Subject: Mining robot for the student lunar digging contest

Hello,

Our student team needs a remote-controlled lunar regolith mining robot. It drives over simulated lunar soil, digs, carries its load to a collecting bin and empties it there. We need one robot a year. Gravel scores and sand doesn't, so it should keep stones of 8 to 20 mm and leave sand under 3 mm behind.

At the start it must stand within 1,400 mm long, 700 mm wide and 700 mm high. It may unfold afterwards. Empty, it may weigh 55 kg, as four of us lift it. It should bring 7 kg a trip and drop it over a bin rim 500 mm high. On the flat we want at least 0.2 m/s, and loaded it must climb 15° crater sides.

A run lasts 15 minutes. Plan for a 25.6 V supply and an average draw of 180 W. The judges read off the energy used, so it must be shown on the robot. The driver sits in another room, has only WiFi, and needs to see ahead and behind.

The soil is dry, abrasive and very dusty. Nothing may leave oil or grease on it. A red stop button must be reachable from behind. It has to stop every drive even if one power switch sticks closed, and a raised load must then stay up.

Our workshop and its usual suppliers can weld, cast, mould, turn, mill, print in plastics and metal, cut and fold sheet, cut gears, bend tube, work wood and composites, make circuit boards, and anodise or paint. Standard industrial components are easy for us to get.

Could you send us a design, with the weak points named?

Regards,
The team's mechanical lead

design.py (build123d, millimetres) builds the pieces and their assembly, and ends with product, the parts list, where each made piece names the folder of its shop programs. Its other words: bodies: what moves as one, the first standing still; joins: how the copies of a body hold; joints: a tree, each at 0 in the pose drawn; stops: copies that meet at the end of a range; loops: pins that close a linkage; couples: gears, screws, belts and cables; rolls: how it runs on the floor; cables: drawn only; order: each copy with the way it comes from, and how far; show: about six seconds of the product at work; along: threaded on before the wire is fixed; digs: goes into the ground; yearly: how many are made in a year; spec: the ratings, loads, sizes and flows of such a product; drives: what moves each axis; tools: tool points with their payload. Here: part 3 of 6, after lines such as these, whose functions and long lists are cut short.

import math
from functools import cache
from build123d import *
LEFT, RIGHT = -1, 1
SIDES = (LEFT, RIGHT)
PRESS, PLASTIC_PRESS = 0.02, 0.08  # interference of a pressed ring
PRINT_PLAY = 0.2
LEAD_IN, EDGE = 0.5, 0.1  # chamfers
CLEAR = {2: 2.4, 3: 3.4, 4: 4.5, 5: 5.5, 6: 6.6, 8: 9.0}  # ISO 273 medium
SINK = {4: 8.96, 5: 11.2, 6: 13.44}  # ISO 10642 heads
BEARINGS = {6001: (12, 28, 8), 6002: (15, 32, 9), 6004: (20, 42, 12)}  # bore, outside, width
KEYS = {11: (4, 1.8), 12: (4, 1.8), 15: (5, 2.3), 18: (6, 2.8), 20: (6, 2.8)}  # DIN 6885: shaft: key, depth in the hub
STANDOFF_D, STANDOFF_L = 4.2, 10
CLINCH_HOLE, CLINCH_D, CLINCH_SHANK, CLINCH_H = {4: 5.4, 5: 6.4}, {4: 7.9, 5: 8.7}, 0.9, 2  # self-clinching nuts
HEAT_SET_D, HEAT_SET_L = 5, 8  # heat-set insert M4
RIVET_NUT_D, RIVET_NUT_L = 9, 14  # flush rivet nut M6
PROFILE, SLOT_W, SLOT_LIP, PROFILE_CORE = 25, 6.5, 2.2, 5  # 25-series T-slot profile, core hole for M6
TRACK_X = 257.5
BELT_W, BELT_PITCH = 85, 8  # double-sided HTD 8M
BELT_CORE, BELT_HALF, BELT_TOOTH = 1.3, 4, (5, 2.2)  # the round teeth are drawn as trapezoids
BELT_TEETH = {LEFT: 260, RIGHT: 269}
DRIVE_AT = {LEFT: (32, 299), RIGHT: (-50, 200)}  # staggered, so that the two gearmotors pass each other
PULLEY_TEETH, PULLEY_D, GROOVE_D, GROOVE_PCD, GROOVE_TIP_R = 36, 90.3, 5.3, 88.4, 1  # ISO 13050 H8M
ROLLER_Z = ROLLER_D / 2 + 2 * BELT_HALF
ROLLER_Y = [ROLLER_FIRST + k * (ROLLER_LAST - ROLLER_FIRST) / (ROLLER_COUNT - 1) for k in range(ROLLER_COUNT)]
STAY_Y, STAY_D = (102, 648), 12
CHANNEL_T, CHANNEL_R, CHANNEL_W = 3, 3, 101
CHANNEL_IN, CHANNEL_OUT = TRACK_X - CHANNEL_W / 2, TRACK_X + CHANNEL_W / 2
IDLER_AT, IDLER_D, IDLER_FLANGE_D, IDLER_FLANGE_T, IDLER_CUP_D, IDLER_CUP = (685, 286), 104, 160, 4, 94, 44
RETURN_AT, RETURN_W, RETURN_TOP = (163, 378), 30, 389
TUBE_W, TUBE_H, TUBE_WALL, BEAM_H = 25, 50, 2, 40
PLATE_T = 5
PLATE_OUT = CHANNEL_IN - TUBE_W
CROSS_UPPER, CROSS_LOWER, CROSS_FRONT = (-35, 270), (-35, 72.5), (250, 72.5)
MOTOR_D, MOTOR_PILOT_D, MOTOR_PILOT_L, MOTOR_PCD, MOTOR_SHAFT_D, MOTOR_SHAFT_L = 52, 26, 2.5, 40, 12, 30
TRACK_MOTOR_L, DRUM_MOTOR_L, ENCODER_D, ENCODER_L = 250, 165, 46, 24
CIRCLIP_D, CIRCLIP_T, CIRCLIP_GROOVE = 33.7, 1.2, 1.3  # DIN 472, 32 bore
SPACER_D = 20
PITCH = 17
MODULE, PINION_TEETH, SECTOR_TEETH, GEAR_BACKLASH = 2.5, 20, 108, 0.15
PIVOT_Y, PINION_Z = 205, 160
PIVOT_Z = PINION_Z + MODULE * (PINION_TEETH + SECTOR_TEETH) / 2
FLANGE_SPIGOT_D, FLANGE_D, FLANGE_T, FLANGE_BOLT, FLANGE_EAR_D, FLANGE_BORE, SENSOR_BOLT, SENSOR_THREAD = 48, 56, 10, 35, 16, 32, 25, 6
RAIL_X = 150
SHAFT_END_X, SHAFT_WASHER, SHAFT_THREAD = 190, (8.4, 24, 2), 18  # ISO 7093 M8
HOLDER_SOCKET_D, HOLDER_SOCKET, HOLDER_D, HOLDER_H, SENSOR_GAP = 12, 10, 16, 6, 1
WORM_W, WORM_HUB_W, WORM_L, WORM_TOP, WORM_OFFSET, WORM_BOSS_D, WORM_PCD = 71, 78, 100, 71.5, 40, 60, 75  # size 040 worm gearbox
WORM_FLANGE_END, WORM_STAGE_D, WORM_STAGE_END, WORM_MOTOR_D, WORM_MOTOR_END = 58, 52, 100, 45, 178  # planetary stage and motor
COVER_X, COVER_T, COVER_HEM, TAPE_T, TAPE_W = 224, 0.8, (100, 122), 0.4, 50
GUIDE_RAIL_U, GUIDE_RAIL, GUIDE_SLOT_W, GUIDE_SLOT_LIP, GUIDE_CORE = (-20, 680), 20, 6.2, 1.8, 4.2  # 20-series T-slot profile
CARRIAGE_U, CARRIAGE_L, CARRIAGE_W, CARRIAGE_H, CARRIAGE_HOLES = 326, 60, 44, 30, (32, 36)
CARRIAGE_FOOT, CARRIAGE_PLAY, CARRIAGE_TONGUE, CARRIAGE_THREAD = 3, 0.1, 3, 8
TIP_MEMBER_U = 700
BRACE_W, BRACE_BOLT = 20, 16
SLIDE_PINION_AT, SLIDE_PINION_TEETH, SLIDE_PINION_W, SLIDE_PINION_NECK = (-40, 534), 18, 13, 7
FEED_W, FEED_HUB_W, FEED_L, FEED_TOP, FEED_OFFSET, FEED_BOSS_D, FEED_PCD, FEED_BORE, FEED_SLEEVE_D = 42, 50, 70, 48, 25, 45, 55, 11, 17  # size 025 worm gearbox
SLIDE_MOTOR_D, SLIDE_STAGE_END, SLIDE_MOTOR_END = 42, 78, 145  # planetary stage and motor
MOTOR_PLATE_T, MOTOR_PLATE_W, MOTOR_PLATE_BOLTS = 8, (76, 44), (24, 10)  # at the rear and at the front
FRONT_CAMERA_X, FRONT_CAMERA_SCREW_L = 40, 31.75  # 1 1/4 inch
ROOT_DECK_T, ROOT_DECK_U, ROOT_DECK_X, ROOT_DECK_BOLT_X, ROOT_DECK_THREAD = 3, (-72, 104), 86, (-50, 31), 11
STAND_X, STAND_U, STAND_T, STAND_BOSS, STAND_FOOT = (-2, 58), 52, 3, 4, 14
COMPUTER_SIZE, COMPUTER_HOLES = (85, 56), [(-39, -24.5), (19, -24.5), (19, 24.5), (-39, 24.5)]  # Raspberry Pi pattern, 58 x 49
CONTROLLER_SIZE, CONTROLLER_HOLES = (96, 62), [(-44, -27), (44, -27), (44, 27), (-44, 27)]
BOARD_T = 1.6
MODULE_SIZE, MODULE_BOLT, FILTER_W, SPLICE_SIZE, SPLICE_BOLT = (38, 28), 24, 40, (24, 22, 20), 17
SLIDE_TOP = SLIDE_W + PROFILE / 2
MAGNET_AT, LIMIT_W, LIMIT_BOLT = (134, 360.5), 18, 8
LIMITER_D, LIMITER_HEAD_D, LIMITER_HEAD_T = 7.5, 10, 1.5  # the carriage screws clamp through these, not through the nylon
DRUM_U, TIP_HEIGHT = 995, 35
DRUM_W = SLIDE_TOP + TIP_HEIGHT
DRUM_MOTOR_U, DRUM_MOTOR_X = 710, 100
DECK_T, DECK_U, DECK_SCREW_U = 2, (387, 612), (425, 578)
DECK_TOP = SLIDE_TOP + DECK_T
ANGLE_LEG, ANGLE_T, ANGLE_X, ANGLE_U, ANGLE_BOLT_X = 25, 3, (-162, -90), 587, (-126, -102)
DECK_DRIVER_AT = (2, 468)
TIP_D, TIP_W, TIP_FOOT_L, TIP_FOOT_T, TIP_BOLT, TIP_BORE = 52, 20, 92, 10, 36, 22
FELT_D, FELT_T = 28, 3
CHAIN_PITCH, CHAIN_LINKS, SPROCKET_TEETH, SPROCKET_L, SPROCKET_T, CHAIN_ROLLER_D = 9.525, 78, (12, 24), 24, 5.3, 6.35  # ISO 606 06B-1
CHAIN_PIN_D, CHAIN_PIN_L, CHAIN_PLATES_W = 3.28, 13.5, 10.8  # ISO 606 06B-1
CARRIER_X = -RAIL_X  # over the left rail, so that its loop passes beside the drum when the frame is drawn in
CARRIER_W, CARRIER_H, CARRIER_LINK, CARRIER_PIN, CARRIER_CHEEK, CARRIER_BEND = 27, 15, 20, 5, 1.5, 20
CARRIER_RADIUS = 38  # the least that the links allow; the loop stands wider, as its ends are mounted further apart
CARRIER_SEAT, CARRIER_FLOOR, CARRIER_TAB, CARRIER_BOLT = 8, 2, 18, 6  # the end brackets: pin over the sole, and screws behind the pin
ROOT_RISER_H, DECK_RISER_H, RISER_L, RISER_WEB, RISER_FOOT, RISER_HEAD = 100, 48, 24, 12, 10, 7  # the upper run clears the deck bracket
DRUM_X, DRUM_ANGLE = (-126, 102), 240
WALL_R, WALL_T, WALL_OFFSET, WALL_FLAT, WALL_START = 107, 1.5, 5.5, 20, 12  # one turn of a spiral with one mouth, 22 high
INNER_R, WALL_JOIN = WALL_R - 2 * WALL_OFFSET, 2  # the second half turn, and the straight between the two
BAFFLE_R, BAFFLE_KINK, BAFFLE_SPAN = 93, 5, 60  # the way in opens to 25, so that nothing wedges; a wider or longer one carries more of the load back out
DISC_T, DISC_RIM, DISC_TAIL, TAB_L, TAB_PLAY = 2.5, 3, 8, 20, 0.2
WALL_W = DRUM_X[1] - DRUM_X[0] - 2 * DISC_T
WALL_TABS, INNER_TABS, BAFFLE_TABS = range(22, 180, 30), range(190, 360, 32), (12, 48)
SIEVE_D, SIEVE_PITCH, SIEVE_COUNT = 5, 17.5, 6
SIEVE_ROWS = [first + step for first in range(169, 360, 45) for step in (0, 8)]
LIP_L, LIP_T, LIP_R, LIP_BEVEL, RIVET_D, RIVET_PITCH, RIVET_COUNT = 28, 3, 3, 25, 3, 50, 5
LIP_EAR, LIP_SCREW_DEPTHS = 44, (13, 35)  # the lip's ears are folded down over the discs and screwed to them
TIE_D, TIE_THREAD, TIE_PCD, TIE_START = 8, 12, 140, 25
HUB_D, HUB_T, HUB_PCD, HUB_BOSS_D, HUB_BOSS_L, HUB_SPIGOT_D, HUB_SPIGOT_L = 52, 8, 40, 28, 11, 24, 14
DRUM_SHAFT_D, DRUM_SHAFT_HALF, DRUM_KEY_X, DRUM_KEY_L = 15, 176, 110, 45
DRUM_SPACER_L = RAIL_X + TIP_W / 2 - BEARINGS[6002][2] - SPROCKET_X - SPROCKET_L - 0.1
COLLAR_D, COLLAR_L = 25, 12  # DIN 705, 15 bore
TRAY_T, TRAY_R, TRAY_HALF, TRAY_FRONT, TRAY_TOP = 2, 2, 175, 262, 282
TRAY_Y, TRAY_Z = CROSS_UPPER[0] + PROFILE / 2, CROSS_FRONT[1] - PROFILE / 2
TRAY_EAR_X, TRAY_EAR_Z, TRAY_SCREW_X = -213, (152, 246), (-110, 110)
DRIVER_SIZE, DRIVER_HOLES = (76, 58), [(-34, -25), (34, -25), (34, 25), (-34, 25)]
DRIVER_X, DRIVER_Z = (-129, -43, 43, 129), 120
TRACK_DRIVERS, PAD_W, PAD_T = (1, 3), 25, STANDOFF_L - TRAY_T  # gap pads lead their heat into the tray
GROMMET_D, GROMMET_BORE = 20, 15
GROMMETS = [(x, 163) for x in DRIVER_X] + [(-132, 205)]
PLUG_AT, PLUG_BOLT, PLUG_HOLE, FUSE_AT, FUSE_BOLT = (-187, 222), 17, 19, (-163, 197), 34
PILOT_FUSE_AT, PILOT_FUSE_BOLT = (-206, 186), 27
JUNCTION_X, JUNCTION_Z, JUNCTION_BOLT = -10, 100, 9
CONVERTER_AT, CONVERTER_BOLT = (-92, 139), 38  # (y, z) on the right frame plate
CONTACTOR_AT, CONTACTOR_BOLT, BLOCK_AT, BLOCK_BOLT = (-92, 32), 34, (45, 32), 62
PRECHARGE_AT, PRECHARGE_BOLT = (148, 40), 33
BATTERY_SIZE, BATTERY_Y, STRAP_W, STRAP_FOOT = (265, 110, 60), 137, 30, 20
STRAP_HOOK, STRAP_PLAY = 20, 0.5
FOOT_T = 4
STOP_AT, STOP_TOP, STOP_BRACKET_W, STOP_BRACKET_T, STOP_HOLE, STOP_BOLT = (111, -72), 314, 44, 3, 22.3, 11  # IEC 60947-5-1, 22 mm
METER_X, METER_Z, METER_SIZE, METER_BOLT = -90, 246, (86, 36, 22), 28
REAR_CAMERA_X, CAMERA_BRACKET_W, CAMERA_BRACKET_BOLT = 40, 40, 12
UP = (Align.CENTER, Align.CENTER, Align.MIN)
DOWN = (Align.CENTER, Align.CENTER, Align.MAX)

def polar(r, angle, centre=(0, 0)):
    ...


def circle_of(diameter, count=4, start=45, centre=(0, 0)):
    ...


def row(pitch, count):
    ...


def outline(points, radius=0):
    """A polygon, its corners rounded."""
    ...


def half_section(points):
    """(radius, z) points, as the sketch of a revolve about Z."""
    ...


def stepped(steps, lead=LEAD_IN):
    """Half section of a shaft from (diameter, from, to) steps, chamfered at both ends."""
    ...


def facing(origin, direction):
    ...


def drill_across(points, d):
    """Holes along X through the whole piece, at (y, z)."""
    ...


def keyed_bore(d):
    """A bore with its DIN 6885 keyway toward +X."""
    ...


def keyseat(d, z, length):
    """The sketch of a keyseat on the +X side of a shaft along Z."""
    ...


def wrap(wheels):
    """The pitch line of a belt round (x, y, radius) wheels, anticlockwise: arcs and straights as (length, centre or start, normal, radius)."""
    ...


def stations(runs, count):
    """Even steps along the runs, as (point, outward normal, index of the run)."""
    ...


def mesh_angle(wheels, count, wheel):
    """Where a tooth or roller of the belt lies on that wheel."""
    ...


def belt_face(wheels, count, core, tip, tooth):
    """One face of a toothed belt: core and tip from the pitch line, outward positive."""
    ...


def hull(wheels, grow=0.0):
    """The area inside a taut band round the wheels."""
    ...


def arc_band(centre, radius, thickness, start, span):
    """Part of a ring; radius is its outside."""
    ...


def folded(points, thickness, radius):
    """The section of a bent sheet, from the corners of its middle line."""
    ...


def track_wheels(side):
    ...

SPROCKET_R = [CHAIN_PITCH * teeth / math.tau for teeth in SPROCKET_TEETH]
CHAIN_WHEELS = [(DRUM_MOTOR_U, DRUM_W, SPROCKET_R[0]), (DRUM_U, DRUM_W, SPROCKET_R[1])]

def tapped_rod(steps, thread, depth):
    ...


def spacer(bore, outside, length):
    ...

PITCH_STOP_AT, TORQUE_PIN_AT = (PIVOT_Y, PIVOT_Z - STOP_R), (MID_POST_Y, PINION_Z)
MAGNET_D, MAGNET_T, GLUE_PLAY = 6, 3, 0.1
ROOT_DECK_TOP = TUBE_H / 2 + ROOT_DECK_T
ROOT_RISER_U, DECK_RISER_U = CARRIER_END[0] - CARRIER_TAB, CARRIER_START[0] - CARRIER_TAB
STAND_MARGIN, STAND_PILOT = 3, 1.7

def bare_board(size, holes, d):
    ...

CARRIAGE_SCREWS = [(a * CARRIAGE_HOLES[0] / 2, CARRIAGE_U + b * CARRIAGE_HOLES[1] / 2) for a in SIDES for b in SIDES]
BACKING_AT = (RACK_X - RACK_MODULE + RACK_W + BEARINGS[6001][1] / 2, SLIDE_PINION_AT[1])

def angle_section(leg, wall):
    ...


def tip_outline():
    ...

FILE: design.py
@cache
def make_tip_housing():
    """A pillow block for the drum shaft, with a felt ring behind its bearing."""
    _, seat, depth = BEARINGS[6002]
    with BuildPart() as piece:
        extrude(tip_outline(), TIP_W, dir=(0, 0, 1))
        with Locations((0, 0, TIP_W)):
            CounterBoreHole(TIP_BORE / 2, FELT_D / 2, depth + FELT_T)
            Hole((seat - PRESS) / 2, depth)
        chamfer(piece.edges().group_by(Axis.Z)[-1].filter_by(lambda edge: edge.is_closed), LEAD_IN)
        with Locations(*[facing((way * TIP_BOLT, -TIP_HEIGHT, TIP_W / 2), (0, 1, 0)) for way in SIDES]):
            Hole(CLEAR[5] / 2)
    return piece.part


@cache
def make_felt_ring():
    with BuildPart() as piece:
        with BuildSketch():
            Circle(FELT_D / 2)
            Circle(SPACER_D / 2, mode=Mode.SUBTRACT)
        extrude(amount=FELT_T)
    return piece.part


# ================================================================ drum
WALL_CENTRE, INNER_CENTRE = (WALL_OFFSET, 0), (-WALL_OFFSET, -WALL_JOIN)
BAFFLE_CENTRE = polar(BAFFLE_R - WALL_T, 180 + BAFFLE_KINK, polar(INNER_R - WALL_T, 0, INNER_CENTRE))
# Rolled arcs: centre, outer radius, start, span, and where the tabs stand
SCOOP_ARCS = [(WALL_CENTRE, WALL_R, WALL_START, 180 - WALL_START, WALL_TABS), (INNER_CENTRE, INNER_R, 180, 180, INNER_TABS)]
BAFFLE_ARC = (BAFFLE_CENTRE, BAFFLE_R, BAFFLE_KINK, BAFFLE_SPAN, [BAFFLE_KINK + angle for angle in BAFFLE_TABS])
TIE_HOLES = circle_of(TIE_PCD, start=TIE_START)
LIP_PLANE = Plane((*polar(WALL_R, WALL_START, WALL_CENTRE), 0), x_dir=(*polar(1, WALL_START - 90), 0), z_dir=(*polar(1, WALL_START), 0))
RIVETS = [(WALL_FLAT / 2, y) for y in row(RIVET_PITCH, RIVET_COUNT)]
LIP_HALF = WALL_W / 2 + DISC_T


def under_lip(along, depth):
    """A point of the drum's section, from the lip's rear edge."""
    return polar(along, WALL_START - 90, polar(WALL_R - depth, WALL_START, WALL_CENTRE))


LIP_SCREW_HOLES = [under_lip(WALL_FLAT / 2, depth) for depth in LIP_SCREW_DEPTHS]


def tabs(centre, radius, angles, play=0.0):
    """The ends of a rolled wall's tabs, or with play the slots that take them."""
    span = math.degrees((TAB_L + 2 * play) / radius)
    return [arc_band(centre, radius + play, WALL_T + 2 * play, angle - span / 2, span) for angle in angles]


def rolled_wall(centre, radius, start, span, angles):
    with BuildPart() as piece:
        extrude(arc_band(centre, radius, WALL_T, start, span), WALL_W / 2, both=True)
        for tab in tabs(centre, radius, angles):
            extrude(tab, WALL_W / 2 + DISC_T, both=True)
    return piece.part


def make_scoop_wall():
    """The drum's shell: it winds in from the lip for one turn, and its holes sieve out the fines."""
    with BuildPart() as piece:
        for arc in SCOOP_ARCS:
            add(rolled_wall(*arc))
        with Locations(polar(WALL_R, 180, WALL_CENTRE)):
            Box(WALL_T, WALL_JOIN, WALL_W, align=(Align.MIN, Align.MAX, Align.CENTER))
        with Locations(LIP_PLANE):
            Box(WALL_FLAT, WALL_W, WALL_T, align=(Align.MIN, Align.CENTER, Align.MAX))
            with Locations(*RIVETS):
                Hole(RIVET_D / 2 + 0.05, WALL_T)
        with Locations(*[facing((*polar(radius, angle, centre), z), (*polar(1, angle), 0)) for centre, radius, start, span, _ in SCOOP_ARCS
                         for angle in SIEVE_ROWS if start < angle < start + span for z in row(SIEVE_PITCH, SIEVE_COUNT)]):
            Hole(SIEVE_D / 2, 2 * WALL_T)
    return piece.part


def make_baffle_wall():
    """Goes on from the scoop wall's inner end, close under the shell, and keeps the load from falling back into the mouth."""
    return rolled_wall(*BAFFLE_ARC)


def make_cutting_lip():
    """A beam from disc to disc that holds the wall's leading edge. It is bevelled inside, so that only its edge meets the ground."""
    run, ear = LIP_T / math.tan(math.radians(LIP_BEVEL)), LIP_HALF + LIP_T / 2
    with BuildPart() as piece:
        extrude(Plane.YZ * folded([(-ear, -LIP_EAR), (-ear, LIP_T / 2), (ear, LIP_T / 2), (ear, -LIP_EAR)], LIP_T, LIP_R), WALL_FLAT, dir=(1, 0, 0))
        extrude(Plane.XZ * outline([(WALL_FLAT, 0), (LIP_L - run, 0), (LIP_L, LIP_T), (WALL_FLAT, LIP_T)]), LIP_HALF - LIP_R, both=True)
        with Locations(*[(x, y, LIP_T) for x, y in RIVETS]):
            Hole(RIVET_D / 2 + 0.05)
        with Locations(*[facing((WALL_FLAT / 2, way * (LIP_HALF + LIP_T), -depth), (0, way, 0)) for way in SIDES for depth in LIP_SCREW_DEPTHS]):
            CounterSinkHole(CLEAR[4] / 2, SINK[4] / 2, LIP_T, 90)
    return piece.part


def disc_blank():
    """Follows the shell, and is stepped down under the lip's bend."""
    with BuildSketch() as sketch:
        with BuildLine():
            outer = CenterArc(WALL_CENTRE, WALL_R + DISC_RIM, WALL_START + 1, 179 - WALL_START)
            inner = CenterArc(INNER_CENTRE, INNER_R + DISC_RIM, 180, 180 - DISC_TAIL)
            Line(outer @ 1, inner @ 0)
            Polyline(inner @ 1, under_lip(WALL_FLAT + 2, LIP_R), under_lip(-1, LIP_R), outer @ 0)
        make_face()
        for centre, radius, _, _, angles in (*SCOOP_ARCS, BAFFLE_ARC):
            add(tabs(centre, radius, angles, TAB_PLAY), mode=Mode.SUBTRACT)
        for holes, d in (([(0, 0)], HUB_SPIGOT_D + TAB_PLAY), (circle_of(HUB_PCD), CLEAR[5]), (TIE_HOLES, CLEAR[4])):
            with Locations(*holes):
                Circle(d / 2, mode=Mode.SUBTRACT)
    return sketch.sketch


@cache
def make_drum_disc():
    with BuildPart() as piece:
        extrude(disc_blank(), DISC_T, dir=(0, 0, 1))
        with Locations(*LIP_SCREW_HOLES):
            Hole(CLINCH_HOLE[4] / 2)
    return piece.part


@cache
def make_tie_rod():
    return tapped_rod([(TIE_D, 0, WALL_W)], 4, TIE_THREAD)


HUB_STEPS = [(HUB_BOSS_D, -HUB_T - HUB_BOSS_L, -HUB_T), (HUB_D, -HUB_T, 0), (HUB_SPIGOT_D, 0, HUB_SPIGOT_L)]


@cache
def make_drum_hub():
    with BuildPart() as piece:
        revolve(half_section(stepped(HUB_STEPS)), Axis.Z)
        extrude(keyed_bore(DRUM_SHAFT_D), HUB_D, both=True, mode=Mode.SUBTRACT)
        with Locations(*circle_of(HUB_PCD)):
            Hole(5 / 2)
    return piece.part


def make_drum_shaft():
    with BuildPart() as piece:
        revolve(half_section(stepped([(DRUM_SHAFT_D - PRESS, -DRUM_SHAFT_HALF, DRUM_SHAFT_HALF)])), Axis.Z)
        extrude(keyseat(DRUM_SHAFT_D, DRUM_KEY_X, DRUM_KEY_L), DRUM_SHAFT_D, mode=Mode.SUBTRACT)
    return piece.part


@cache
def make_drum_spacer():
    return spacer(DRUM_SHAFT_D, SPACER_D, DRUM_SPACER_L)


# ================================================================ electronics bay
TRAY_SCREWS = [(x, z) for z in (CROSS_LOWER[1], CROSS_UPPER[1]) for x in TRAY_SCREW_X]
TRAY_FLOOR_SCREWS = [(x, CROSS_FRONT[0]) for x in TRAY_SCREW_X]
TRAY_STANDOFFS = [(at + x, DRIVER_Z + z) for at in DRIVER_X for x, z in DRIVER_HOLES]
REAR_BOLTS = [(at[0], at[1] + way * bolt) for at, bolt in ((PLUG_AT, PLUG_BOLT), (FUSE_AT, FUSE_BOLT), (PILOT_FUSE_AT, PILOT_FUSE_BOLT)) for way in SIDES]
FLOOR_BOLTS = [(at[0] + way * bolt, at[1]) for at, bolt in ((CONTACTOR_AT, CONTACTOR_BOLT), (BLOCK_AT, BLOCK_BOLT)) for way in SIDES]
FLOOR_BOLTS += [(PRECHARGE_AT[0], PRECHARGE_AT[1] + way * PRECHARGE_BOLT) for way in SIDES]
STRAP_BOLT = BATTERY_SIZE[1] / 2 + TRAY_T + STRAP_FOOT - 7

STRAP_BOLTS = [(0, BATTERY_Y + way * STRAP_BOLT) for way in SIDES]
PANEL_HOLES = ((TRAY_SCREWS, CLEAR[5]), (REAR_BOLTS, CLEAR[4]), (GROMMETS, GROMMET_D), ([PLUG_AT], PLUG_HOLE))
FLOOR_HOLES = ((TRAY_FLOOR_SCREWS, CLEAR[5]), (FLOOR_BOLTS + STRAP_BOLTS, CLEAR[4]))


def make_electronics_tray():
    """The battery's floor, folded up at the rear into the panel that carries the drivers."""
    y, z = TRAY_Y + TRAY_T / 2, TRAY_Z - TRAY_T / 2
    with BuildPart() as piece:
        extrude(Plane.YZ * folded([(y, TRAY_TOP), (y, z), (TRAY_FRONT, z)], TRAY_T, TRAY_R), TRAY_HALF, both=True)
        with Locations((TRAY_EAR_X, TRAY_Y, TRAY_EAR_Z[0])):
            Box(-TRAY_HALF - TRAY_EAR_X, TRAY_T, TRAY_EAR_Z[1] - TRAY_EAR_Z[0], align=Align.MIN)
        for holes, d in (*PANEL_HOLES, (TRAY_STANDOFFS, STANDOFF_D)):
            with Locations(*[facing((x, TRAY_Y, z), (0, -1, 0)) for x, z in holes]):
                Hole(d / 2, TRAY_T)
        for holes, d in FLOOR_HOLES:
            with Locations(*[(x, y, TRAY_Z) for x, y in holes]):
                Hole(d / 2, TRAY_T)
    return piece.part


def make_battery_strap():
    """A hat across the battery, with two arms that hook down over its ends."""
    y, low, high = (BATTERY_SIZE[1] + TRAY_T) / 2, TRAY_T / 2, BATTERY_SIZE[2] + TRAY_T / 2
    end, x, tip = y + TRAY_T / 2 + STRAP_FOOT, (BATTERY_SIZE[0] + TRAY_T) / 2 + STRAP_PLAY, BATTERY_SIZE[2] - STRAP_HOOK
    with BuildPart() as piece:
        extrude(Plane.YZ * folded([(-end, low), (-y, low), (-y, high), (y, high), (y, low), (end, low)], TRAY_T, TRAY_R), STRAP_W / 2, both=True)
        extrude(Plane.XZ * folded([(-x, tip), (-x, high), (x, high), (x, tip)], TRAY_T, TRAY_R), STRAP_W / 2, both=True)
        with Locations((0, -STRAP_BOLT), (0, STRAP_BOLT)):
            Hole(CLEAR[4] / 2)
    return piece.part


CROSS_REAR = CROSS_UPPER[0] - PROFILE / 2
STOP_BRACKET_ENDS = (CROSS_UPPER[1] - 10, STOP_AT[1] - 22)


def make_stop_bracket():
    y, z = CROSS_REAR - STOP_BRACKET_T / 2, STOP_TOP - STOP_BRACKET_T / 2
    with BuildPart() as piece:
        extrude(Plane.YZ * folded([(y, STOP_BRACKET_ENDS[0]), (y, z), (STOP_BRACKET_ENDS[1], z)], STOP_BRACKET_T, STOP_BRACKET_T), STOP_BRACKET_W / 2, both=True)
        with Locations((0, STOP_AT[1], STOP_TOP)):
            Hole(STOP_HOLE / 2)
        with Locations(*[facing((way * STOP_BOLT, y, CROSS_UPPER[1]), (0, 1, 0)) for way in SIDES]):
            Hole(CLEAR[5] / 2)
    return piece.part


def make_camera_bracket():
    """Holds the rear camera on the upper cross member; two screws keep it from turning."""
    with BuildPart() as piece:
        extrude(angle_section(ANGLE_LEG, ANGLE_T), CAMERA_BRACKET_W / 2, both=True)
        drill_across([(BRACE_BOLT, 0)], CLEAR[6])
        with Locations(*[facing((BRACE_BOLT, 0, way * CAMERA_BRACKET_BOLT), (0, -1, 0)) for way in SIDES]):
            Hole(CLEAR[5] / 2)
    return piece.part


# ================================================================ bought: fasteners and bearings
HEX_KEY = {3: 2, 4: 2.5, 5: 3, 6: 4, 8: 5}


def hex_socket(across, top, depth):
    extrude(Plane.XY.offset(top) * outline(circle_of(across / math.cos(math.pi / 6), 6, 0)), depth, dir=(0, 0, -1), mode=Mode.SUBTRACT)


def screw(head, d, length, key, depth):
    """head: its (radius, z) outline, from the shank to the top."""
    with BuildPart() as piece:
        revolve(half_section([(0, -length), (0.4 * d, -length), (d / 2, 0.1 * d - length), *head, (0, head[-1][1])]), Axis.Z)
        hex_socket(key, head[-1][1], depth)
    return piece.part


@cache
def make_button_screw(d, length):
    r, high = {3: 5.7, 4: 7.6, 5: 9.5, 6: 10.5, 8: 14}[d] / 2, 0.55 * d
    return screw([(d / 2, 0), (r, 0), (r, 0.15 * high), (0.9 * r, 0.4 * high), (0.7 * r, 0.75 * high), (0.42 * r, high)], d, length, HEX_KEY[d], 0.3 * d)


@cache
def make_cap_screw(d, length):
    r = {2: 3.8, 5: 8.5, 8: 13}[d] / 2
    return screw([(d / 2, 0), (r, 0), (r, 0.9 * d), (0.9 * r, d)], d, length, {2: 1.5, 5: 4, 8: 6}[d], 0.55 * d)


@cache
def make_countersunk_screw(d, length):
    return screw([(d / 2, (d - SINK[d]) / 2), (SINK[d] / 2, 0)], d, length, HEX_KEY[d], 0.44 * d)


@cache
def make_set_screw(d, length):
    return screw([(d / 2, 0)], d, length, d / 2, 2.3)


@cache
def make_tapping_screw():
    with BuildPart() as piece:
        revolve(half_section([(0, -6.5), (0.2, -6.5), (1.1, -4.7), (1.1, 0), (2.1, 0), (2.1, 1.1), (1.4, 1.8), (0, 1.8)]), Axis.Z)
    return piece.part


@cache
def make_nut(d):
    across, body, collar = {4: (7, 3.2, 5), 6: (10, 5.2, 7), 12: (18, 6, 6)}[d]
    with BuildPart() as piece:
        with BuildSketch():
            RegularPolygon(across / 2, 6, major_radius=False)
        extrude(amount=body)
        Cylinder(0.46 * across, collar, align=UP)
        Hole(d / 2)
    return piece.part


@cache
def make_ring(bore, outside, length):
    with BuildPart() as piece:
        Cylinder(outside / 2, length, align=UP)
        Hole(bore / 2)
    return piece.part


@cache
def make_clinch_nut(d):
    with BuildPart() as piece:
        Cylinder(CLINCH_D[d] / 2, CLINCH_H, align=UP)
        Cylinder(CLINCH_HOLE[d] / 2, CLINCH_SHANK, align=DOWN)
        Hole(d / 2)
    return piece.part


@cache
def make_heat_set_insert():
    with BuildPart() as piece:
        Cylinder(HEAT_SET_D / 2, HEAT_SET_L, align=DOWN)
        Hole(4 / 2)
    return piece.part


@cache
def make_compression_limiter(screw, d, head, length):
    with BuildPart() as piece:
        Cylinder(head / 2, LIMITER_HEAD_T, align=UP)
        Cylinder(d / 2, length, align=DOWN)
        Hole(CLEAR[screw] / 2)
    return piece.part


@cache
def make_rivet_nut():
    # Drawn without the bulge that setting raises behind the wall
    with BuildPart() as piece:
        Cylinder(RIVET_NUT_D / 2, RIVET_NUT_L, align=DOWN)
        Hole(6 / 2)
    return piece.part


def make_magnet():
    with BuildPart() as piece:
        Cylinder(MAGNET_D / 2, MAGNET_T, align=UP)
    return piece.part


def race(size):
    bore, outside, _ = BEARINGS[size]
    return bore + 0.32 * (outside - bore)


def bearing_ring(bore, outside, width, seat):
    """Its two corners at the seat's diameter are broken."""
    with BuildPart() as piece:
        add(make_ring(bore, outside, width))
        chamfer(piece.edges().filter_by(GeomType.CIRCLE).filter_by(lambda edge: abs(2 * edge.radius - seat) < 0.01), 0.3)
    return piece.part


@cache
def make_inner_ring(size):
    bore, _, width = BEARINGS[size]
    return bearing_ring(bore, race(size), width, bore)


@cache
def make_outer_ring(size):
    _, outside, width = BEARINGS[size]
    return bearing_ring(race(size) + 0.6, outside, width, outside)


@cache
def make_circlip():
    with BuildPart() as piece:
        extrude(arc_band((0, 0), CIRCLIP_D / 2, 3, 20, 320), CIRCLIP_T, dir=(0, 0, 1))
    return piece.part


@cache
def make_key(d, z, length):
    """In its seat on a shaft along Z."""
    with BuildPart() as piece:
        extrude(keyseat(d, z, length), KEYS[d][0])
    return piece.part


T_NUTS = {5: (6, 10.8, SLOT_LIP, 3, 16), 4: (5.8, 9.6, GUIDE_SLOT_LIP, 2.2, 10)}  # 25 and 20 series, by thread: neck, head, lip, thickness, length


@cache
def make_t_nut(d=5):
    """z = 0 is the profile's face, and X runs along the slot."""
    neck, head, lip, thickness, length = T_NUTS[d]
    half = [(neck / 2, -0.6), (neck / 2, -lip), (head / 2, -lip), (head / 2, -lip - thickness)]
    with BuildPart() as piece:
        extrude(Plane.YZ * outline(half + [(-y, z) for y, z in reversed(half)]), length / 2, both=True)
        Hole(d / 2)
    return piece.part


@cache
def make_rivet():
    grip = LIP_T + WALL_T
    with BuildPart() as piece:
        head = [(RIVET_D / 2, 0), (2.6, 0), (2.2, 0.9), (1.2, 1.6), (0, 1.8)]
        revolve(half_section(head + [(r, -grip - z) for r, z in reversed(head)]), Axis.Z)
    return piece.part


@cache
def make_collar():
    with BuildPart() as piece:
        add(make_ring(DRUM_SHAFT_D, COLLAR_D, COLLAR_L - 1).moved(Pos(0, 0, 1)))
        add(make_ring(DRUM_SHAFT_D, SPACER_D, 1))
        with Locations(facing((COLLAR_D / 2, 0, COLLAR_L / 2), (1, 0, 0))):
            Hole(5 / 2, COLLAR_D / 2)
    return piece.part


@cache
def make_grommet():
    bore, seat, lip = GROMMET_BORE / 2, GROMMET_D / 2, GROMMET_D / 2 + 2.5
    with BuildPart() as piece:
        revolve(half_section([(bore, -1.5), (lip, -1.5), (lip, 0), (seat, 0), (seat, TRAY_T), (lip, TRAY_T), (lip, TRAY_T + 1.5), (bore, TRAY_T + 1.5)]), Axis.Z)
    return piece.part


# ================================================================ bought: belts, chains, rails and motors
def make_track_belt(side):
    wheels, count = track_wheels(side), BELT_TEETH[side]
    with BuildPart() as piece:
        outside, inside = (belt_face(wheels, count, way * BELT_CORE / 2, way * BELT_HALF, BELT_TOOTH) for way in (1, -1))
        extrude(Face(outside, [inside]), BELT_W, dir=(0, 0, 1), clean=False)
    return piece.part


def make_drum_chain():
    # The inner and outer plates of each side are drawn as one band
    inner, pins = SPROCKET_T / 2 + 0.2, [at for at, _, _ in stations(wrap(CHAIN_WHEELS), CHAIN_LINKS)]
    with BuildPart() as piece:
        with BuildSketch(Plane.XY.offset(inner), Plane.XY.offset(-CHAIN_PLATES_W / 2)):
            add(hull(CHAIN_WHEELS, 4.1))
            add(hull(CHAIN_WHEELS, -4.1), mode=Mode.SUBTRACT)
        extrude(amount=CHAIN_PLATES_W / 2 - inner)
        with Locations(*pins):
            Cylinder(CHAIN_ROLLER_D / 2, 2 * inner)
            Cylinder(CHAIN_PIN_D / 2, CHAIN_PIN_L)
    return piece.part


SPROCKET_HUB_D = (25, 50)


def sprocket(wheel, bore, phase):
    """Its teeth are at z = 0, next to the gearmotor's bearing."""
    r, seat = SPROCKET_R[wheel], CHAIN_ROLLER_D / 2 + 0.1
    with BuildPart() as piece:
        with BuildSketch():
            Circle(r + 3.4)
            with PolarLocations(r, SPROCKET_TEETH[wheel], phase):
                Circle(seat, mode=Mode.SUBTRACT)
                add(outline([(-1.2, -3), (3.6, -5), (3.6, 5), (-1.2, 3)]), mode=Mode.SUBTRACT)
        extrude(amount=SPROCKET_T)
        Cylinder(SPROCKET_HUB_D[wheel] / 2, SPROCKET_L, align=UP)
        extrude(keyed_bore(bore), SPROCKET_L, mode=Mode.SUBTRACT)
    return piece.part


def make_motor_sprocket():
    with BuildPart() as piece:
        add(sprocket(0, MOTOR_SHAFT_D, mesh_angle(CHAIN_WHEELS, CHAIN_LINKS, 0)))
        with Locations(facing((-SPROCKET_HUB_D[0] / 2, 0, SPROCKET_L / 2), (-1, 0, 0))):
            Hole(5 / 2, SPROCKET_HUB_D[0] / 2)
    return piece.part


def make_drum_sprocket():
    return sprocket(1, DRUM_SHAFT_D, mesh_angle(CHAIN_WHEELS, CHAIN_LINKS, 1) - (180 - DRUM_ANGLE))


CARRIER_INSIDE = CARRIER_W - 4 * CARRIER_CHEEK - PRINT_PLAY
CARRIER_HEEL, CARRIER_SWING = CARRIER_H / 2 + 0.5, 2 * math.degrees(math.asin(CARRIER_LINK / 2 / CARRIER_RADIUS))


def carrier_heel(x):
    """From a link's heel, which meets the link before it straight and fully bent, to that x."""
    top, knee = CARRIER_H / 2, polar(CARRIER_HEEL, 180 - CARRIER_SWING)
    corners = [(-CARRIER_HEEL, 0), (-CARRIER_HEEL, -top), (x, -top), (x, top), (knee[0] + (top - knee[1]) * math.tan(math.radians(CARRIER_SWING)), top), knee]
    return outline(corners if x > -CARRIER_HEEL else corners[::-1])


def carrier_cheeks(pin, root, inner, stops=False):
    """Two cheeks from x = root to an end about x = pin: the inner ones carry the pins, the outer ones the eyes."""
    start, top = CARRIER_INSIDE / 2 if inner else CARRIER_W / 2 - CARRIER_CHEEK, CARRIER_H / 2
    with BuildPart() as cheeks:
        with BuildSketch(Plane.XY.offset(start)):
            with Locations((pin, 0)):
                if stops:
                    add(carrier_heel(0))
                else:
                    Circle(top)
            with Locations(((pin + root) / 2, 0)):
                Rectangle(abs(pin - root), CARRIER_H)
        extrude(amount=CARRIER_CHEEK)
        with Locations((pin, 0, start)):
            if inner:
                Cylinder(CARRIER_PIN / 2, 2 * CARRIER_CHEEK, align=UP)
            else:
                Hole((CARRIER_PIN + PRINT_PLAY) / 2)
        mirror(about=Plane.XY)
    return cheeks.part


@cache
def make_carrier_link():
    middle, bridge = CARRIER_LINK / 2, CARRIER_LINK - 2 * CARRIER_HEEL
    with BuildPart() as piece:
        with Locations((middle, 0, 0)):
            Box(bridge, CARRIER_H, CARRIER_W)
            Box(2 * bridge, CARRIER_H, CARRIER_INSIDE)
            Box(CARRIER_LINK, CARRIER_H - 2 * CARRIER_FLOOR, CARRIER_INSIDE, mode=Mode.SUBTRACT)
        add(carrier_cheeks(0, middle, False, stops=True))
        add(carrier_cheeks(CARRIER_LINK, middle, True))
    return piece.part


def carrier_bracket(inner):
    with BuildPart() as piece:
        with Locations((-CARRIER_TAB, -CARRIER_SEAT, 0)):
            Box(CARRIER_TAB - 2, CARRIER_FLOOR, CARRIER_W, align=(Align.CENTER, Align.MIN, Align.CENTER))
        with Locations(*[facing((-CARRIER_TAB, 0, way * CARRIER_BOLT), (0, 1, 0)) for way in SIDES]):
            Hole(CLEAR[4] / 2, CARRIER_H)
        add(carrier_cheeks(0, 1 - 1.5 * CARRIER_TAB, inner))
    return piece.part


def make_carrier_deck_bracket():
    """The fixed end: its shoulders fill the first link's heel, and lock it."""
    with BuildPart() as piece:
        add(carrier_bracket(True))
        for way in SIDES:
            extrude(Pos(0, 0, way * CARRIER_INSIDE / 2) * carrier_heel(CARRIER_HEEL - CARRIER_LINK), (CARRIER_W - CARRIER_INSIDE) / 2, dir=(0, 0, way))
    return piece.part


def make_carrier_root_bracket():
    return carrier_bracket(False)


@cache
def make_rail_carriage():
    # Its housing and its three polymer pads are drawn as one
    way, tongue = GUIDE_RAIL + 2 * CARRIAGE_PLAY, GUIDE_SLOT_W - 2 * CARRIAGE_PLAY
    with BuildPart() as piece:
        with BuildSketch(Plane.XZ.offset(-CARRIAGE_U)):
            with Locations((0, CARRIAGE_H)):
                RectangleRounded(CARRIAGE_W, CARRIAGE_H - CARRIAGE_FOOT, 1.5, align=(Align.CENTER, Align.MAX))
            with Locations((0, GUIDE_RAIL / 2)):
                Rectangle(way, way, mode=Mode.SUBTRACT)
                with GridLocations(GUIDE_RAIL, 0, 2, 1):
                    Rectangle(2 * CARRIAGE_TONGUE, tongue)
        extrude(amount=CARRIAGE_L / 2, both=True)
        with Locations(*[(x, u, CARRIAGE_H) for x, u in CARRIAGE_SCREWS]):
            Hole(5 / 2, CARRIAGE_THREAD)
    return piece.part


MOTOR_THREAD, MOTOR_JOURNAL = 13, 20


@cache
def make_gearmotor(length):
    """A planetary gearmotor's case; z = 0 is its mounting face."""
    with BuildPart() as piece:
        revolve(half_section(stepped([(MOTOR_D - 2, -length, -0.43 * length), (MOTOR_D, -0.43 * length, -0.25 * length), (MOTOR_D - 1, -0.25 * length, 0), (MOTOR_PILOT_D, 0, MOTOR_PILOT_L)])), Axis.Z)
        with Locations((0, 0, MOTOR_PILOT_L)):
            Hole(MOTOR_SHAFT_D / 2 + 0.05, MOTOR_JOURNAL + MOTOR_PILOT_L)
        with Locations(*circle_of(MOTOR_PCD, start=0)):
            Hole(5 / 2, MOTOR_THREAD)
    return piece.part


@cache
def make_gearmotor_shaft():
    with BuildPart() as piece:
        revolve(half_section(stepped([(MOTOR_SHAFT_D - PRESS, -MOTOR_JOURNAL, MOTOR_SHAFT_L)])), Axis.Z)
        extrude(keyseat(MOTOR_SHAFT_D, 19, 16), KEYS[MOTOR_SHAFT_D][0])
    return piece.part


@cache
def make_encoder(d=ENCODER_D):
    with BuildPart() as piece:
        Cylinder(d / 2, ENCODER_L, align=DOWN)
        fillet(piece.edges().group_by(Axis.Z)[0], 3)
    return piece.part


WORM_SLEEVE_D, WORM_THREAD = 30, 10


def make_worm_gearmotor():
    """The output bore lies along Z; the worm's flange, the planetary stage and the motor follow each other toward -X."""
    with BuildPart() as piece:
        Box(WORM_L, WORM_L, WORM_W)
        chamfer(piece.edges().filter_by(Axis.Z).group_by(Axis.Y)[-1], 12)
        Cylinder(WORM_BOSS_D / 2, WORM_HUB_W)
        with Locations(facing((0, WORM_OFFSET, 0), (1, 0, 0))):
            Cylinder(WORM_TOP - WORM_OFFSET, WORM_L - 8)
            Cylinder(WORM_TOP - WORM_OFFSET - 2, WORM_FLANGE_END, align=DOWN)
            Cylinder(WORM_STAGE_D / 2, WORM_STAGE_END, align=DOWN)
            Cylinder(WORM_MOTOR_D / 2, WORM_MOTOR_END, align=DOWN)
        Hole(WORM_SLEEVE_D / 2 + 0.05)
        with Locations(*[(x, y, WORM_W / 2) for x, y in circle_of(WORM_PCD)]):
            Hole(6 / 2, WORM_THREAD)
    return piece.part


def make_slide_gearmotor():
    """Laid out like the pitch gearmotor."""
    with BuildPart() as piece:
        with Locations((0, -FEED_L / 2)):
            Box(FEED_L, FEED_L / 2 + FEED_TOP, FEED_W, align=(Align.CENTER, Align.MIN, Align.CENTER))
        chamfer(piece.edges().filter_by(Axis.Z).group_by(Axis.Y)[0], 8)
        Cylinder(FEED_BOSS_D / 2, FEED_HUB_W - 3)
        with Locations(facing((0, FEED_OFFSET, 0), (1, 0, 0))):
            Cylinder(SLIDE_MOTOR_D / 2 - 1, SLIDE_MOTOR_END, align=DOWN)
        with Locations(facing((-SLIDE_STAGE_END, FEED_OFFSET, 0), (1, 0, 0))):
            Cylinder(SLIDE_MOTOR_D / 2, SLIDE_STAGE_END - FEED_L / 2 - 4, align=UP)
        Hole(FEED_SLEEVE_D / 2 + 0.05)
        with Locations(*[facing((x, y, way * FEED_W / 2), (0, 0, way)) for way in SIDES for x, y in circle_of(FEED_PCD)]):
            Hole(5 / 2, WORM_THREAD)
    return piece.part


def make_worm_output(bore, outside, length):
    with BuildPart() as piece:
        Cylinder(outside / 2, length)
        extrude(keyed_bore(bore), length, both=True, mode=Mode.SUBTRACT)
    return piece.part


def make_cover_tape():
    """Holds the wrap's hem to the channel's side, along its whole length."""
    top = COVER_HEM[1] - 1
    with BuildPart() as piece:
        extrude(outline([(146, 46), (194, 46), (194, 72), (244, 74), (256, top), (74, top), (74, 104), (94, 96), (146, 100)]), TAPE_T, dir=(0, 0, 1))
    return piece.part


def make_front_tape():
    # Holds the wrap's front to the top of the channel
    with BuildPart() as piece:
        extrude(Plane.YZ * angle_section(TAPE_W / 2, TAPE_T), TAPE_W / 2, both=True)
    return piece.part


# ================================================================ bought: electrics
def footed(body, foot, bolt, d=4, foot_t=FOOT_T):
    """A box on a foot with a screw hole at each end of X."""
    with BuildPart() as piece:
        Box(*body, align=UP)
        fillet(piece.edges().filter_by(Axis.Z), 2)
        with BuildSketch():
            RectangleRounded(2 * bolt + 10, foot, 3)
            with GridLocations(2 * bolt, 0, 2, 1):
                Circle(CLEAR[d] / 2, mode=Mode.SUBTRACT)
        extrude(amount=foot_t)
    return piece.part


def with_terminals(body, points, d, high):
    with BuildPart() as piece:
        add(body)
        with Locations(*points):
            Cylinder(d / 2, high, align=UP)
    return piece.part


CONTACTOR_SIZE, CONTACTOR_STUDS, CONTACTOR_COIL = (52, 36, 50), ((-15, 7), (15, 7)), ((-15, -11), (15, -11))
BLOCK_SIZE, BLOCK_WAYS = (110, 50, 26), row(15, 7)
FUSE_SIZE, CONVERTER_SIZE, SOCKET_SIZE = (56, 22, 26), (64, 40, 20), (23, 11)
SOCKET_BODY, SOCKET_AXIS, PLUG_COVER = (23, 22, 23), 16, (26, 16, 22)
PILOT_FUSE_SIZE, PILOT_FUSE_POST = (42, 22, 22), 13
PRECHARGE_SIZE, PRECHARGE_WAYS = (56, 34, 24), dict(zip(("in", "coil", "bus", "return"), row(13, 4)))
PACK_SOCKET_AT, SOCKET_CAVITY, SHROUD_L = (-90, -41), (SOCKET_SIZE[0] - 4, SOCKET_SIZE[1] - 3, 10), TRAY_T + 0.5
SOCKET_MOUTH = Location(Plane((0, SOCKET_BODY[1] / 2, SOCKET_AXIS), x_dir=(1, 0, 0), z_dir=(0, 1, 0)))
TERMINAL_H = 4


def make_contactor():
    return with_terminals(footed(CONTACTOR_SIZE, 30, CONTACTOR_BOLT), [(x, y, CONTACTOR_SIZE[2]) for x, y in CONTACTOR_STUDS + CONTACTOR_COIL], 8, TERMINAL_H)


def make_precharge_unit():
    return with_terminals(footed(PRECHARGE_SIZE, 24, PRECHARGE_BOLT), [(x, 0, PRECHARGE_SIZE[2]) for x in PRECHARGE_WAYS.values()], 7, TERMINAL_H)


def make_fuse_block():
    return with_terminals(footed(BLOCK_SIZE, 30, BLOCK_BOLT), [(x, y, BLOCK_SIZE[2]) for x in BLOCK_WAYS for y in (-14, 14)], 8, TERMINAL_H)


def make_main_fuse():
    return with_terminals(footed(FUSE_SIZE, 16, FUSE_BOLT), [(x, 0, FUSE_SIZE[2]) for x in (-15, 15)], 9, TERMINAL_H)


def make_pilot_fuse():
    return with_terminals(footed(PILOT_FUSE_SIZE, 10, PILOT_FUSE_BOLT), [(way * PILOT_FUSE_POST, 0, PILOT_FUSE_SIZE[2]) for way in SIDES], 7, TERMINAL_H)


def make_converter():
    return with_terminals(footed(CONVERTER_SIZE, 30, CONVERTER_BOLT), [(x, 0, CONVERTER_SIZE[2]) for x in row(14, 4)], 7, TERMINAL_H)


def make_battery_socket():
    """It opens sideways, toward +Y, and its shroud lines the hole in the tray."""
    with BuildPart() as piece:
        add(footed(SOCKET_BODY, 12, PLUG_BOLT))
        Cylinder(PLUG_HOLE / 2 - PRINT_PLAY, SHROUD_L, align=DOWN)
        with Locations(SOCKET_MOUTH):
            Box(*SOCKET_CAVITY, align=DOWN, mode=Mode.SUBTRACT)
    return piece.part


PLUG_L, PLUG_NECK = 20, 8


def make_pack_plug(length=PLUG_L):
    with BuildPart() as piece:
        Box(*SOCKET_SIZE, length, align=UP)
        fillet(piece.edges().filter_by(Axis.Z), 2)
        Box(SOCKET_CAVITY[0] + PRESS, SOCKET_CAVITY[1] + PRESS, SOCKET_CAVITY[2] - 1, align=DOWN)
    return piece.part


def make_battery_plug():
    """Its cover is the grip, and turns the leads to the rear."""
    with BuildPart() as piece:
        with Locations((0, 0, PLUG_NECK)):
            Box(*PLUG_COVER, align=UP)
        fillet(piece.edges(), 2)
        add(make_pack_plug(PLUG_NECK))
    return piece.part


MODULE_PORT, MODULE_H, WAY_PITCH = 14, 15, 6


@cache
def make_module(width=MODULE_SIZE[1], cans=0):
    """A bought board on its insulating base, with a row of terminals at each end, and a chip or capacitors between them."""
    with BuildPart() as piece:
        add(footed((MODULE_SIZE[0], width, FOOT_T + BOARD_T), 12, MODULE_BOLT))
        with GridLocations(2 * MODULE_PORT, 0, 2, 1):
            Box(8, width - 6, MODULE_H, align=UP)
        if cans:
            with GridLocations(0, width / cans, 1, cans):
                Cylinder(5, MODULE_H + 8, align=UP)
        else:
            Box(8, 12, FOOT_T + BOARD_T + 3, align=UP)
    return piece.part


@cache
def make_terminal_block():
    return with_terminals(footed(SPLICE_SIZE, 12, SPLICE_BOLT), [(a * WAY_PITCH, b * WAY_PITCH, SPLICE_SIZE[2]) for a in SIDES for b in SIDES], 7, TERMINAL_H)


JUNCTION_SIZE = (28, 26, 24)


def make_pilot_junction():
    """Three joined lever terminals, on a carrier that stands up from the lower cross member."""
    drop = JUNCTION_Z - CROSS_LOWER[1]
    with BuildPart() as piece:
        Box(*JUNCTION_SIZE, align=UP)
        fillet(piece.edges().filter_by(Axis.Z), 2)
        with Locations(*[(x, JUNCTION_SIZE[1] / 2, JUNCTION_SIZE[2]) for x in row(8, 3)]):
            Box(6, 6, 16, align=DOWN)
        with BuildSketch():
            RectangleRounded(2 * JUNCTION_BOLT + 14, drop + 8, 3, align=(Align.CENTER, Align.MAX))
            with Locations(*[(way * JUNCTION_BOLT, -drop) for way in SIDES]):
                Circle(CLEAR[5] / 2, mode=Mode.SUBTRACT)
        extrude(amount=FOOT_T)
    return piece.part


def make_battery():
    """A closed case; its only contacts lie at the bottom of a keyed socket."""
    with BuildPart() as piece:
        Box(*BATTERY_SIZE, align=UP)
        fillet(piece.edges(), 3)
        with Locations((*PACK_SOCKET_AT, BATTERY_SIZE[2])):
            Box(*SOCKET_CAVITY, align=DOWN, mode=Mode.SUBTRACT)
    return piece.part


@cache
def make_gap_pad():
    with BuildPart() as piece:
        Box(PAD_W, PAD_W, PAD_T, align=DOWN)
    return piece.part


LCD_SIZE = (66, 17, 1)


def make_energy_meter():
    with BuildPart() as piece:
        Box(*METER_SIZE, align=UP)
        fillet(piece.edges().filter_by(Axis.Z), 3)
        with Locations((0, 0, METER_SIZE[2])):
            Box(*LCD_SIZE, align=DOWN, mode=Mode.SUBTRACT)
        with BuildSketch():
            with Locations(*[(way * METER_BOLT, CROSS_UPPER[1] - METER_Z) for way in SIDES]):
                RectangleRounded(16, 16, 2)
                Circle(CLEAR[5] / 2, mode=Mode.SUBTRACT)
        extrude(amount=3)
    return piece.part


def make_display():
    with BuildPart() as piece:
        Box(*LCD_SIZE, align=DOWN)
    return piece.part


STOP_NECK, STOP_BARREL, STOP_BLOCK = 28, 12, (32, 30, 50)


def make_stop_collar():
    with BuildPart() as piece:
        revolve(half_section(stepped([(22, -STOP_BARREL, 0), (30, 0, 8), (26, 8, STOP_NECK)])), Axis.Z)
    return piece.part


def make_stop_head():
    with BuildPart() as piece:
        with BuildSketch(Plane.XZ):
            with BuildLine():
                Polyline((0, 15), (0, 0), (13, 0), (20, 5), (20, 9))
                RadiusArc((20, 9), (0, 15), -36)
            make_face()
        revolve(axis=Axis.Z)
    return piece.part


def make_stop_contact_block():
    with BuildPart() as piece:
        Box(*STOP_BLOCK, align=DOWN)
        fillet(piece.edges().filter_by(Axis.Z), 3)
        Hole(22 / 2, STOP_BARREL)
        with Locations(*[(way * 9, -STOP_BLOCK[1] / 2, -STOP_BLOCK[2]) for way in SIDES]):
            Box(8, 10, 16, align=UP, mode=Mode.SUBTRACT)
    return piece.part


SENSOR_H, SENSOR_EAR_T, LIMIT_T = 14, 5, 6


def make_angle_sensor():
    with BuildPart() as piece:
        Cylinder(19, SENSOR_H, align=UP)
        with BuildSketch():
            SlotOverall(2 * SENSOR_BOLT + 9, 12)
            with GridLocations(2 * SENSOR_BOLT, 0, 2, 1):
                Circle(CLEAR[3] / 2, mode=Mode.SUBTRACT)
        extrude(amount=SENSOR_EAR_T)
        Cylinder(HOLDER_D / 2 + 1, SHAFT_END_X + HOLDER_H + SENSOR_GAP - PLATE_OUT - FLANGE_T, align=UP, mode=Mode.SUBTRACT)
    return piece.part


@cache
def make_limit_switch():
    return footed((8, 12, LIMIT_T), 12, LIMIT_BOLT, 2, LIMIT_T)


CAMERA_H, CAMERA_L = 21, 40
TRIPOD_D, TRIPOD_PITCH, TRIPOD_L = 6.35, 1.27, 9.5  # ISO 1222, 1/4-20 UNC


@cache
def make_camera():
    with BuildPart() as piece:
        Box(20, 24, 10, align=UP)
        with Locations(facing((0, 0, CAMERA_H), (0, 1, 0))):
            Cylinder(15, CAMERA_L)
            Cylinder(7, CAMERA_L / 2 + 6, align=UP)
        with Locations(facing((0, 0, 0), (0, 0, -1))):
            Hole(TRIPOD_D / 2, TRIPOD_L)
    return piece.part


def make_camera_screw(length=TRIPOD_L):
    return screw([(TRIPOD_D / 2, 0), (5.5, 0), (5.5, 1), (2.6, 3.4)], TRIPOD_D, length, 4, 2.2)


HEADER_H = 14


def make_computer():
    """Its pin header carries a strip of screw terminals."""
    with BuildPart() as piece:
        add(bare_board(COMPUTER_SIZE, COMPUTER_HOLES, 2.7))
        with Locations(*[(34.5, y, BOARD_T) for y in (-19, -1, 18)]):
            Box(20, 14, 15, align=UP)
        with Locations((-13, 4, BOARD_T)):
            Box(16, 16, 8, align=UP)
        with Locations((-10, 24.5, BOARD_T)):
            Box(52, 7, HEADER_H, align=UP)
        with Locations(*[(x - 10, COMPUTER_SIZE[1] / 2, BOARD_T + HEADER_H) for x in row(13, 4)]):
            Box(11, 14, 10, align=DOWN)
    return piece.part


# ================================================================ where the copies stand
def at(origin, z=(0, 0, 1), x=None):
    return Location(Plane(origin, x_dir=x, z_dir=z))


def outward(side, x, y, z, angle=90, way=1):
    """On a transverse axis: Z points away from the middle (way = -1: toward it), X at that angle above +y."""
    return at((side * x, y, z), (side * way, 0, 0), (0, *polar(1, angle)))


def inward(side, x, y, z, angle=90):
    return outward(side, x, y, z, angle, -1)


def upright(side, x, thickness):
    """A flat piece drawn in (y, z), whose inner face is x from the middle."""
    return Location(Plane.YZ.offset(x if side == RIGHT else -x - thickness))


def forward(x, u, w, way=1, angle=0):
    """On an axis along the boom; X at that angle above +x."""
    return at((x, u, w), (0, way, 0), (polar(1, angle)[0], 0, polar(1, angle)[1]))


def rearward(x, y, z, across=(1, 0, 0)):
    return at((x, y, z), (0, -1, 0), across)


def downward(x, y, z):
    return at((x, y, z), (0, 0, -1), (1, 0, 0))


def both(place):
    return [place(side) for side in SIDES]


def each(place, points):
    """Left copies first, then right."""
    return [place(side, *point) for side in SIDES for point in (points(side) if callable(points) else points)]


def on(frame, places):
    return [frame * place for place in places]


BOOM = Pos(0, PIVOT_Y, PIVOT_Z) * Rot(PITCH, 0, 0)
DRUM = BOOM * at((0, DRUM_U, DRUM_W), (-1, 0, 0), (0, *polar(1, 180 - DRUM_ANGLE)))

DRUM_KEY_ANGLE, DRUM_MIDDLE = 180 - DRUM_ANGLE, sum(DRUM_X) / 2
PINION_ANGLE = 90 - 180 / PINION_TEETH - PITCH * SECTOR_TEETH / PINION_TEETH
PULLEY_ANGLE = {side: mesh_angle(track_wheels(side), BELT_TEETH[side], 0) + 180 / PULLEY_TEETH for side in SIDES}
DRIVE = {side: outward(side, PLATE_OUT, *DRIVE_AT[side], PULLEY_ANGLE[side]) for side in SIDES}
DRIVE_FIXED = {side: outward(side, PLATE_OUT, *DRIVE_AT[side]) for side in SIDES}
IDLER = {side: outward(side, CHANNEL_IN, *IDLER_AT) for side in SIDES}
AXLES = each(lambda side, y: outward(side, CHANNEL_IN + CHANNEL_T, y, ROLLER_Z), [(y,) for y in ROLLER_Y]) + [outward(RIGHT, CHANNEL_IN + CHANNEL_T, *RETURN_AT)]
STAYS = each(lambda side, y: outward(side, CHANNEL_IN + CHANNEL_T, y, ROLLER_Z), [(y,) for y in STAY_Y])
FLANGES = each(lambda side, z: outward(side, PLATE_OUT, PIVOT_Y, z, 0), [(PINION_Z,), (PIVOT_Z,)])
PINION_SHAFT = outward(RIGHT, 0, PIVOT_Y, PINION_Z, PINION_ANGLE)
WORM = Pos(0, PIVOT_Y, PINION_Z) * Location(Plane.YZ.offset(-TRACK_X))
SLIDE_PINION = Pos(*SLIDE_PINION_AT, MOTOR_PLATE_T + FEED_W / 2)
SLIDE_MOTOR = SLIDE_PINION * Rot(0, 180, 0)
BACKING_TOP = MOTOR_PLATE_T + FEED_W + PLATE_T
BACKING_PIN = BOOM * Pos(*BACKING_AT, BACKING_TOP)
FRONT_CAMERA = at((FRONT_CAMERA_X, TIP_MEMBER_U, -TUBE_H / 2), (0, 0, -1), (-1, 0, 0))
SOCKET = rearward(PLUG_AT[0], TRAY_Y, PLUG_AT[1], (0, 0, 1))
TORQUE_PIN = outward(LEFT, CHANNEL_IN, *TORQUE_PIN_AT)
DRUM_MOTOR = outward(RIGHT, DRUM_MOTOR_X, DRUM_MOTOR_U, DRUM_W, 45)
TIPS = both(lambda side: at((side * (RAIL_X - TIP_W / 2), DRUM_U, DRUM_W), (side, 0, 0), (0, side, 0)))
HUBS = [outward(side, side * DRUM_X[side == RIGHT] - DISC_T, DRUM_U, DRUM_W, DRUM_KEY_ANGLE) for side in SIDES]
SHELL = DRUM * Pos(0, 0, -DRUM_MIDDLE)
LIP = SHELL * Location(LIP_PLANE)
STANDS = [at((x, STAND_U, ROOT_DECK_TOP + STAND_MARGIN + size[1] / 2), (-1, 0, 0), (0, -1, 0)) for x, size in zip(STAND_X, (COMPUTER_SIZE, CONTROLLER_SIZE))]
DRIVERS = [rearward(x, TRAY_Y + TRAY_T - STANDOFF_L, DRIVER_Z) for x in DRIVER_X] + [BOOM * Pos(*DECK_DRIVER_AT, SLIDE_TOP + STANDOFF_L) * Rot(0, 0, 180)]
CARRIER = BOOM * Location(Plane.YZ.offset(CARRIER_X))
RISERS = ((ROOT_RISER_U, ROOT_DECK_TOP, ROOT_DECK_T, ROOT_RISER_H), (DECK_RISER_U, DECK_TOP, DECK_T, DECK_RISER_H))
METER = rearward(METER_X, CROSS_REAR, METER_Z)
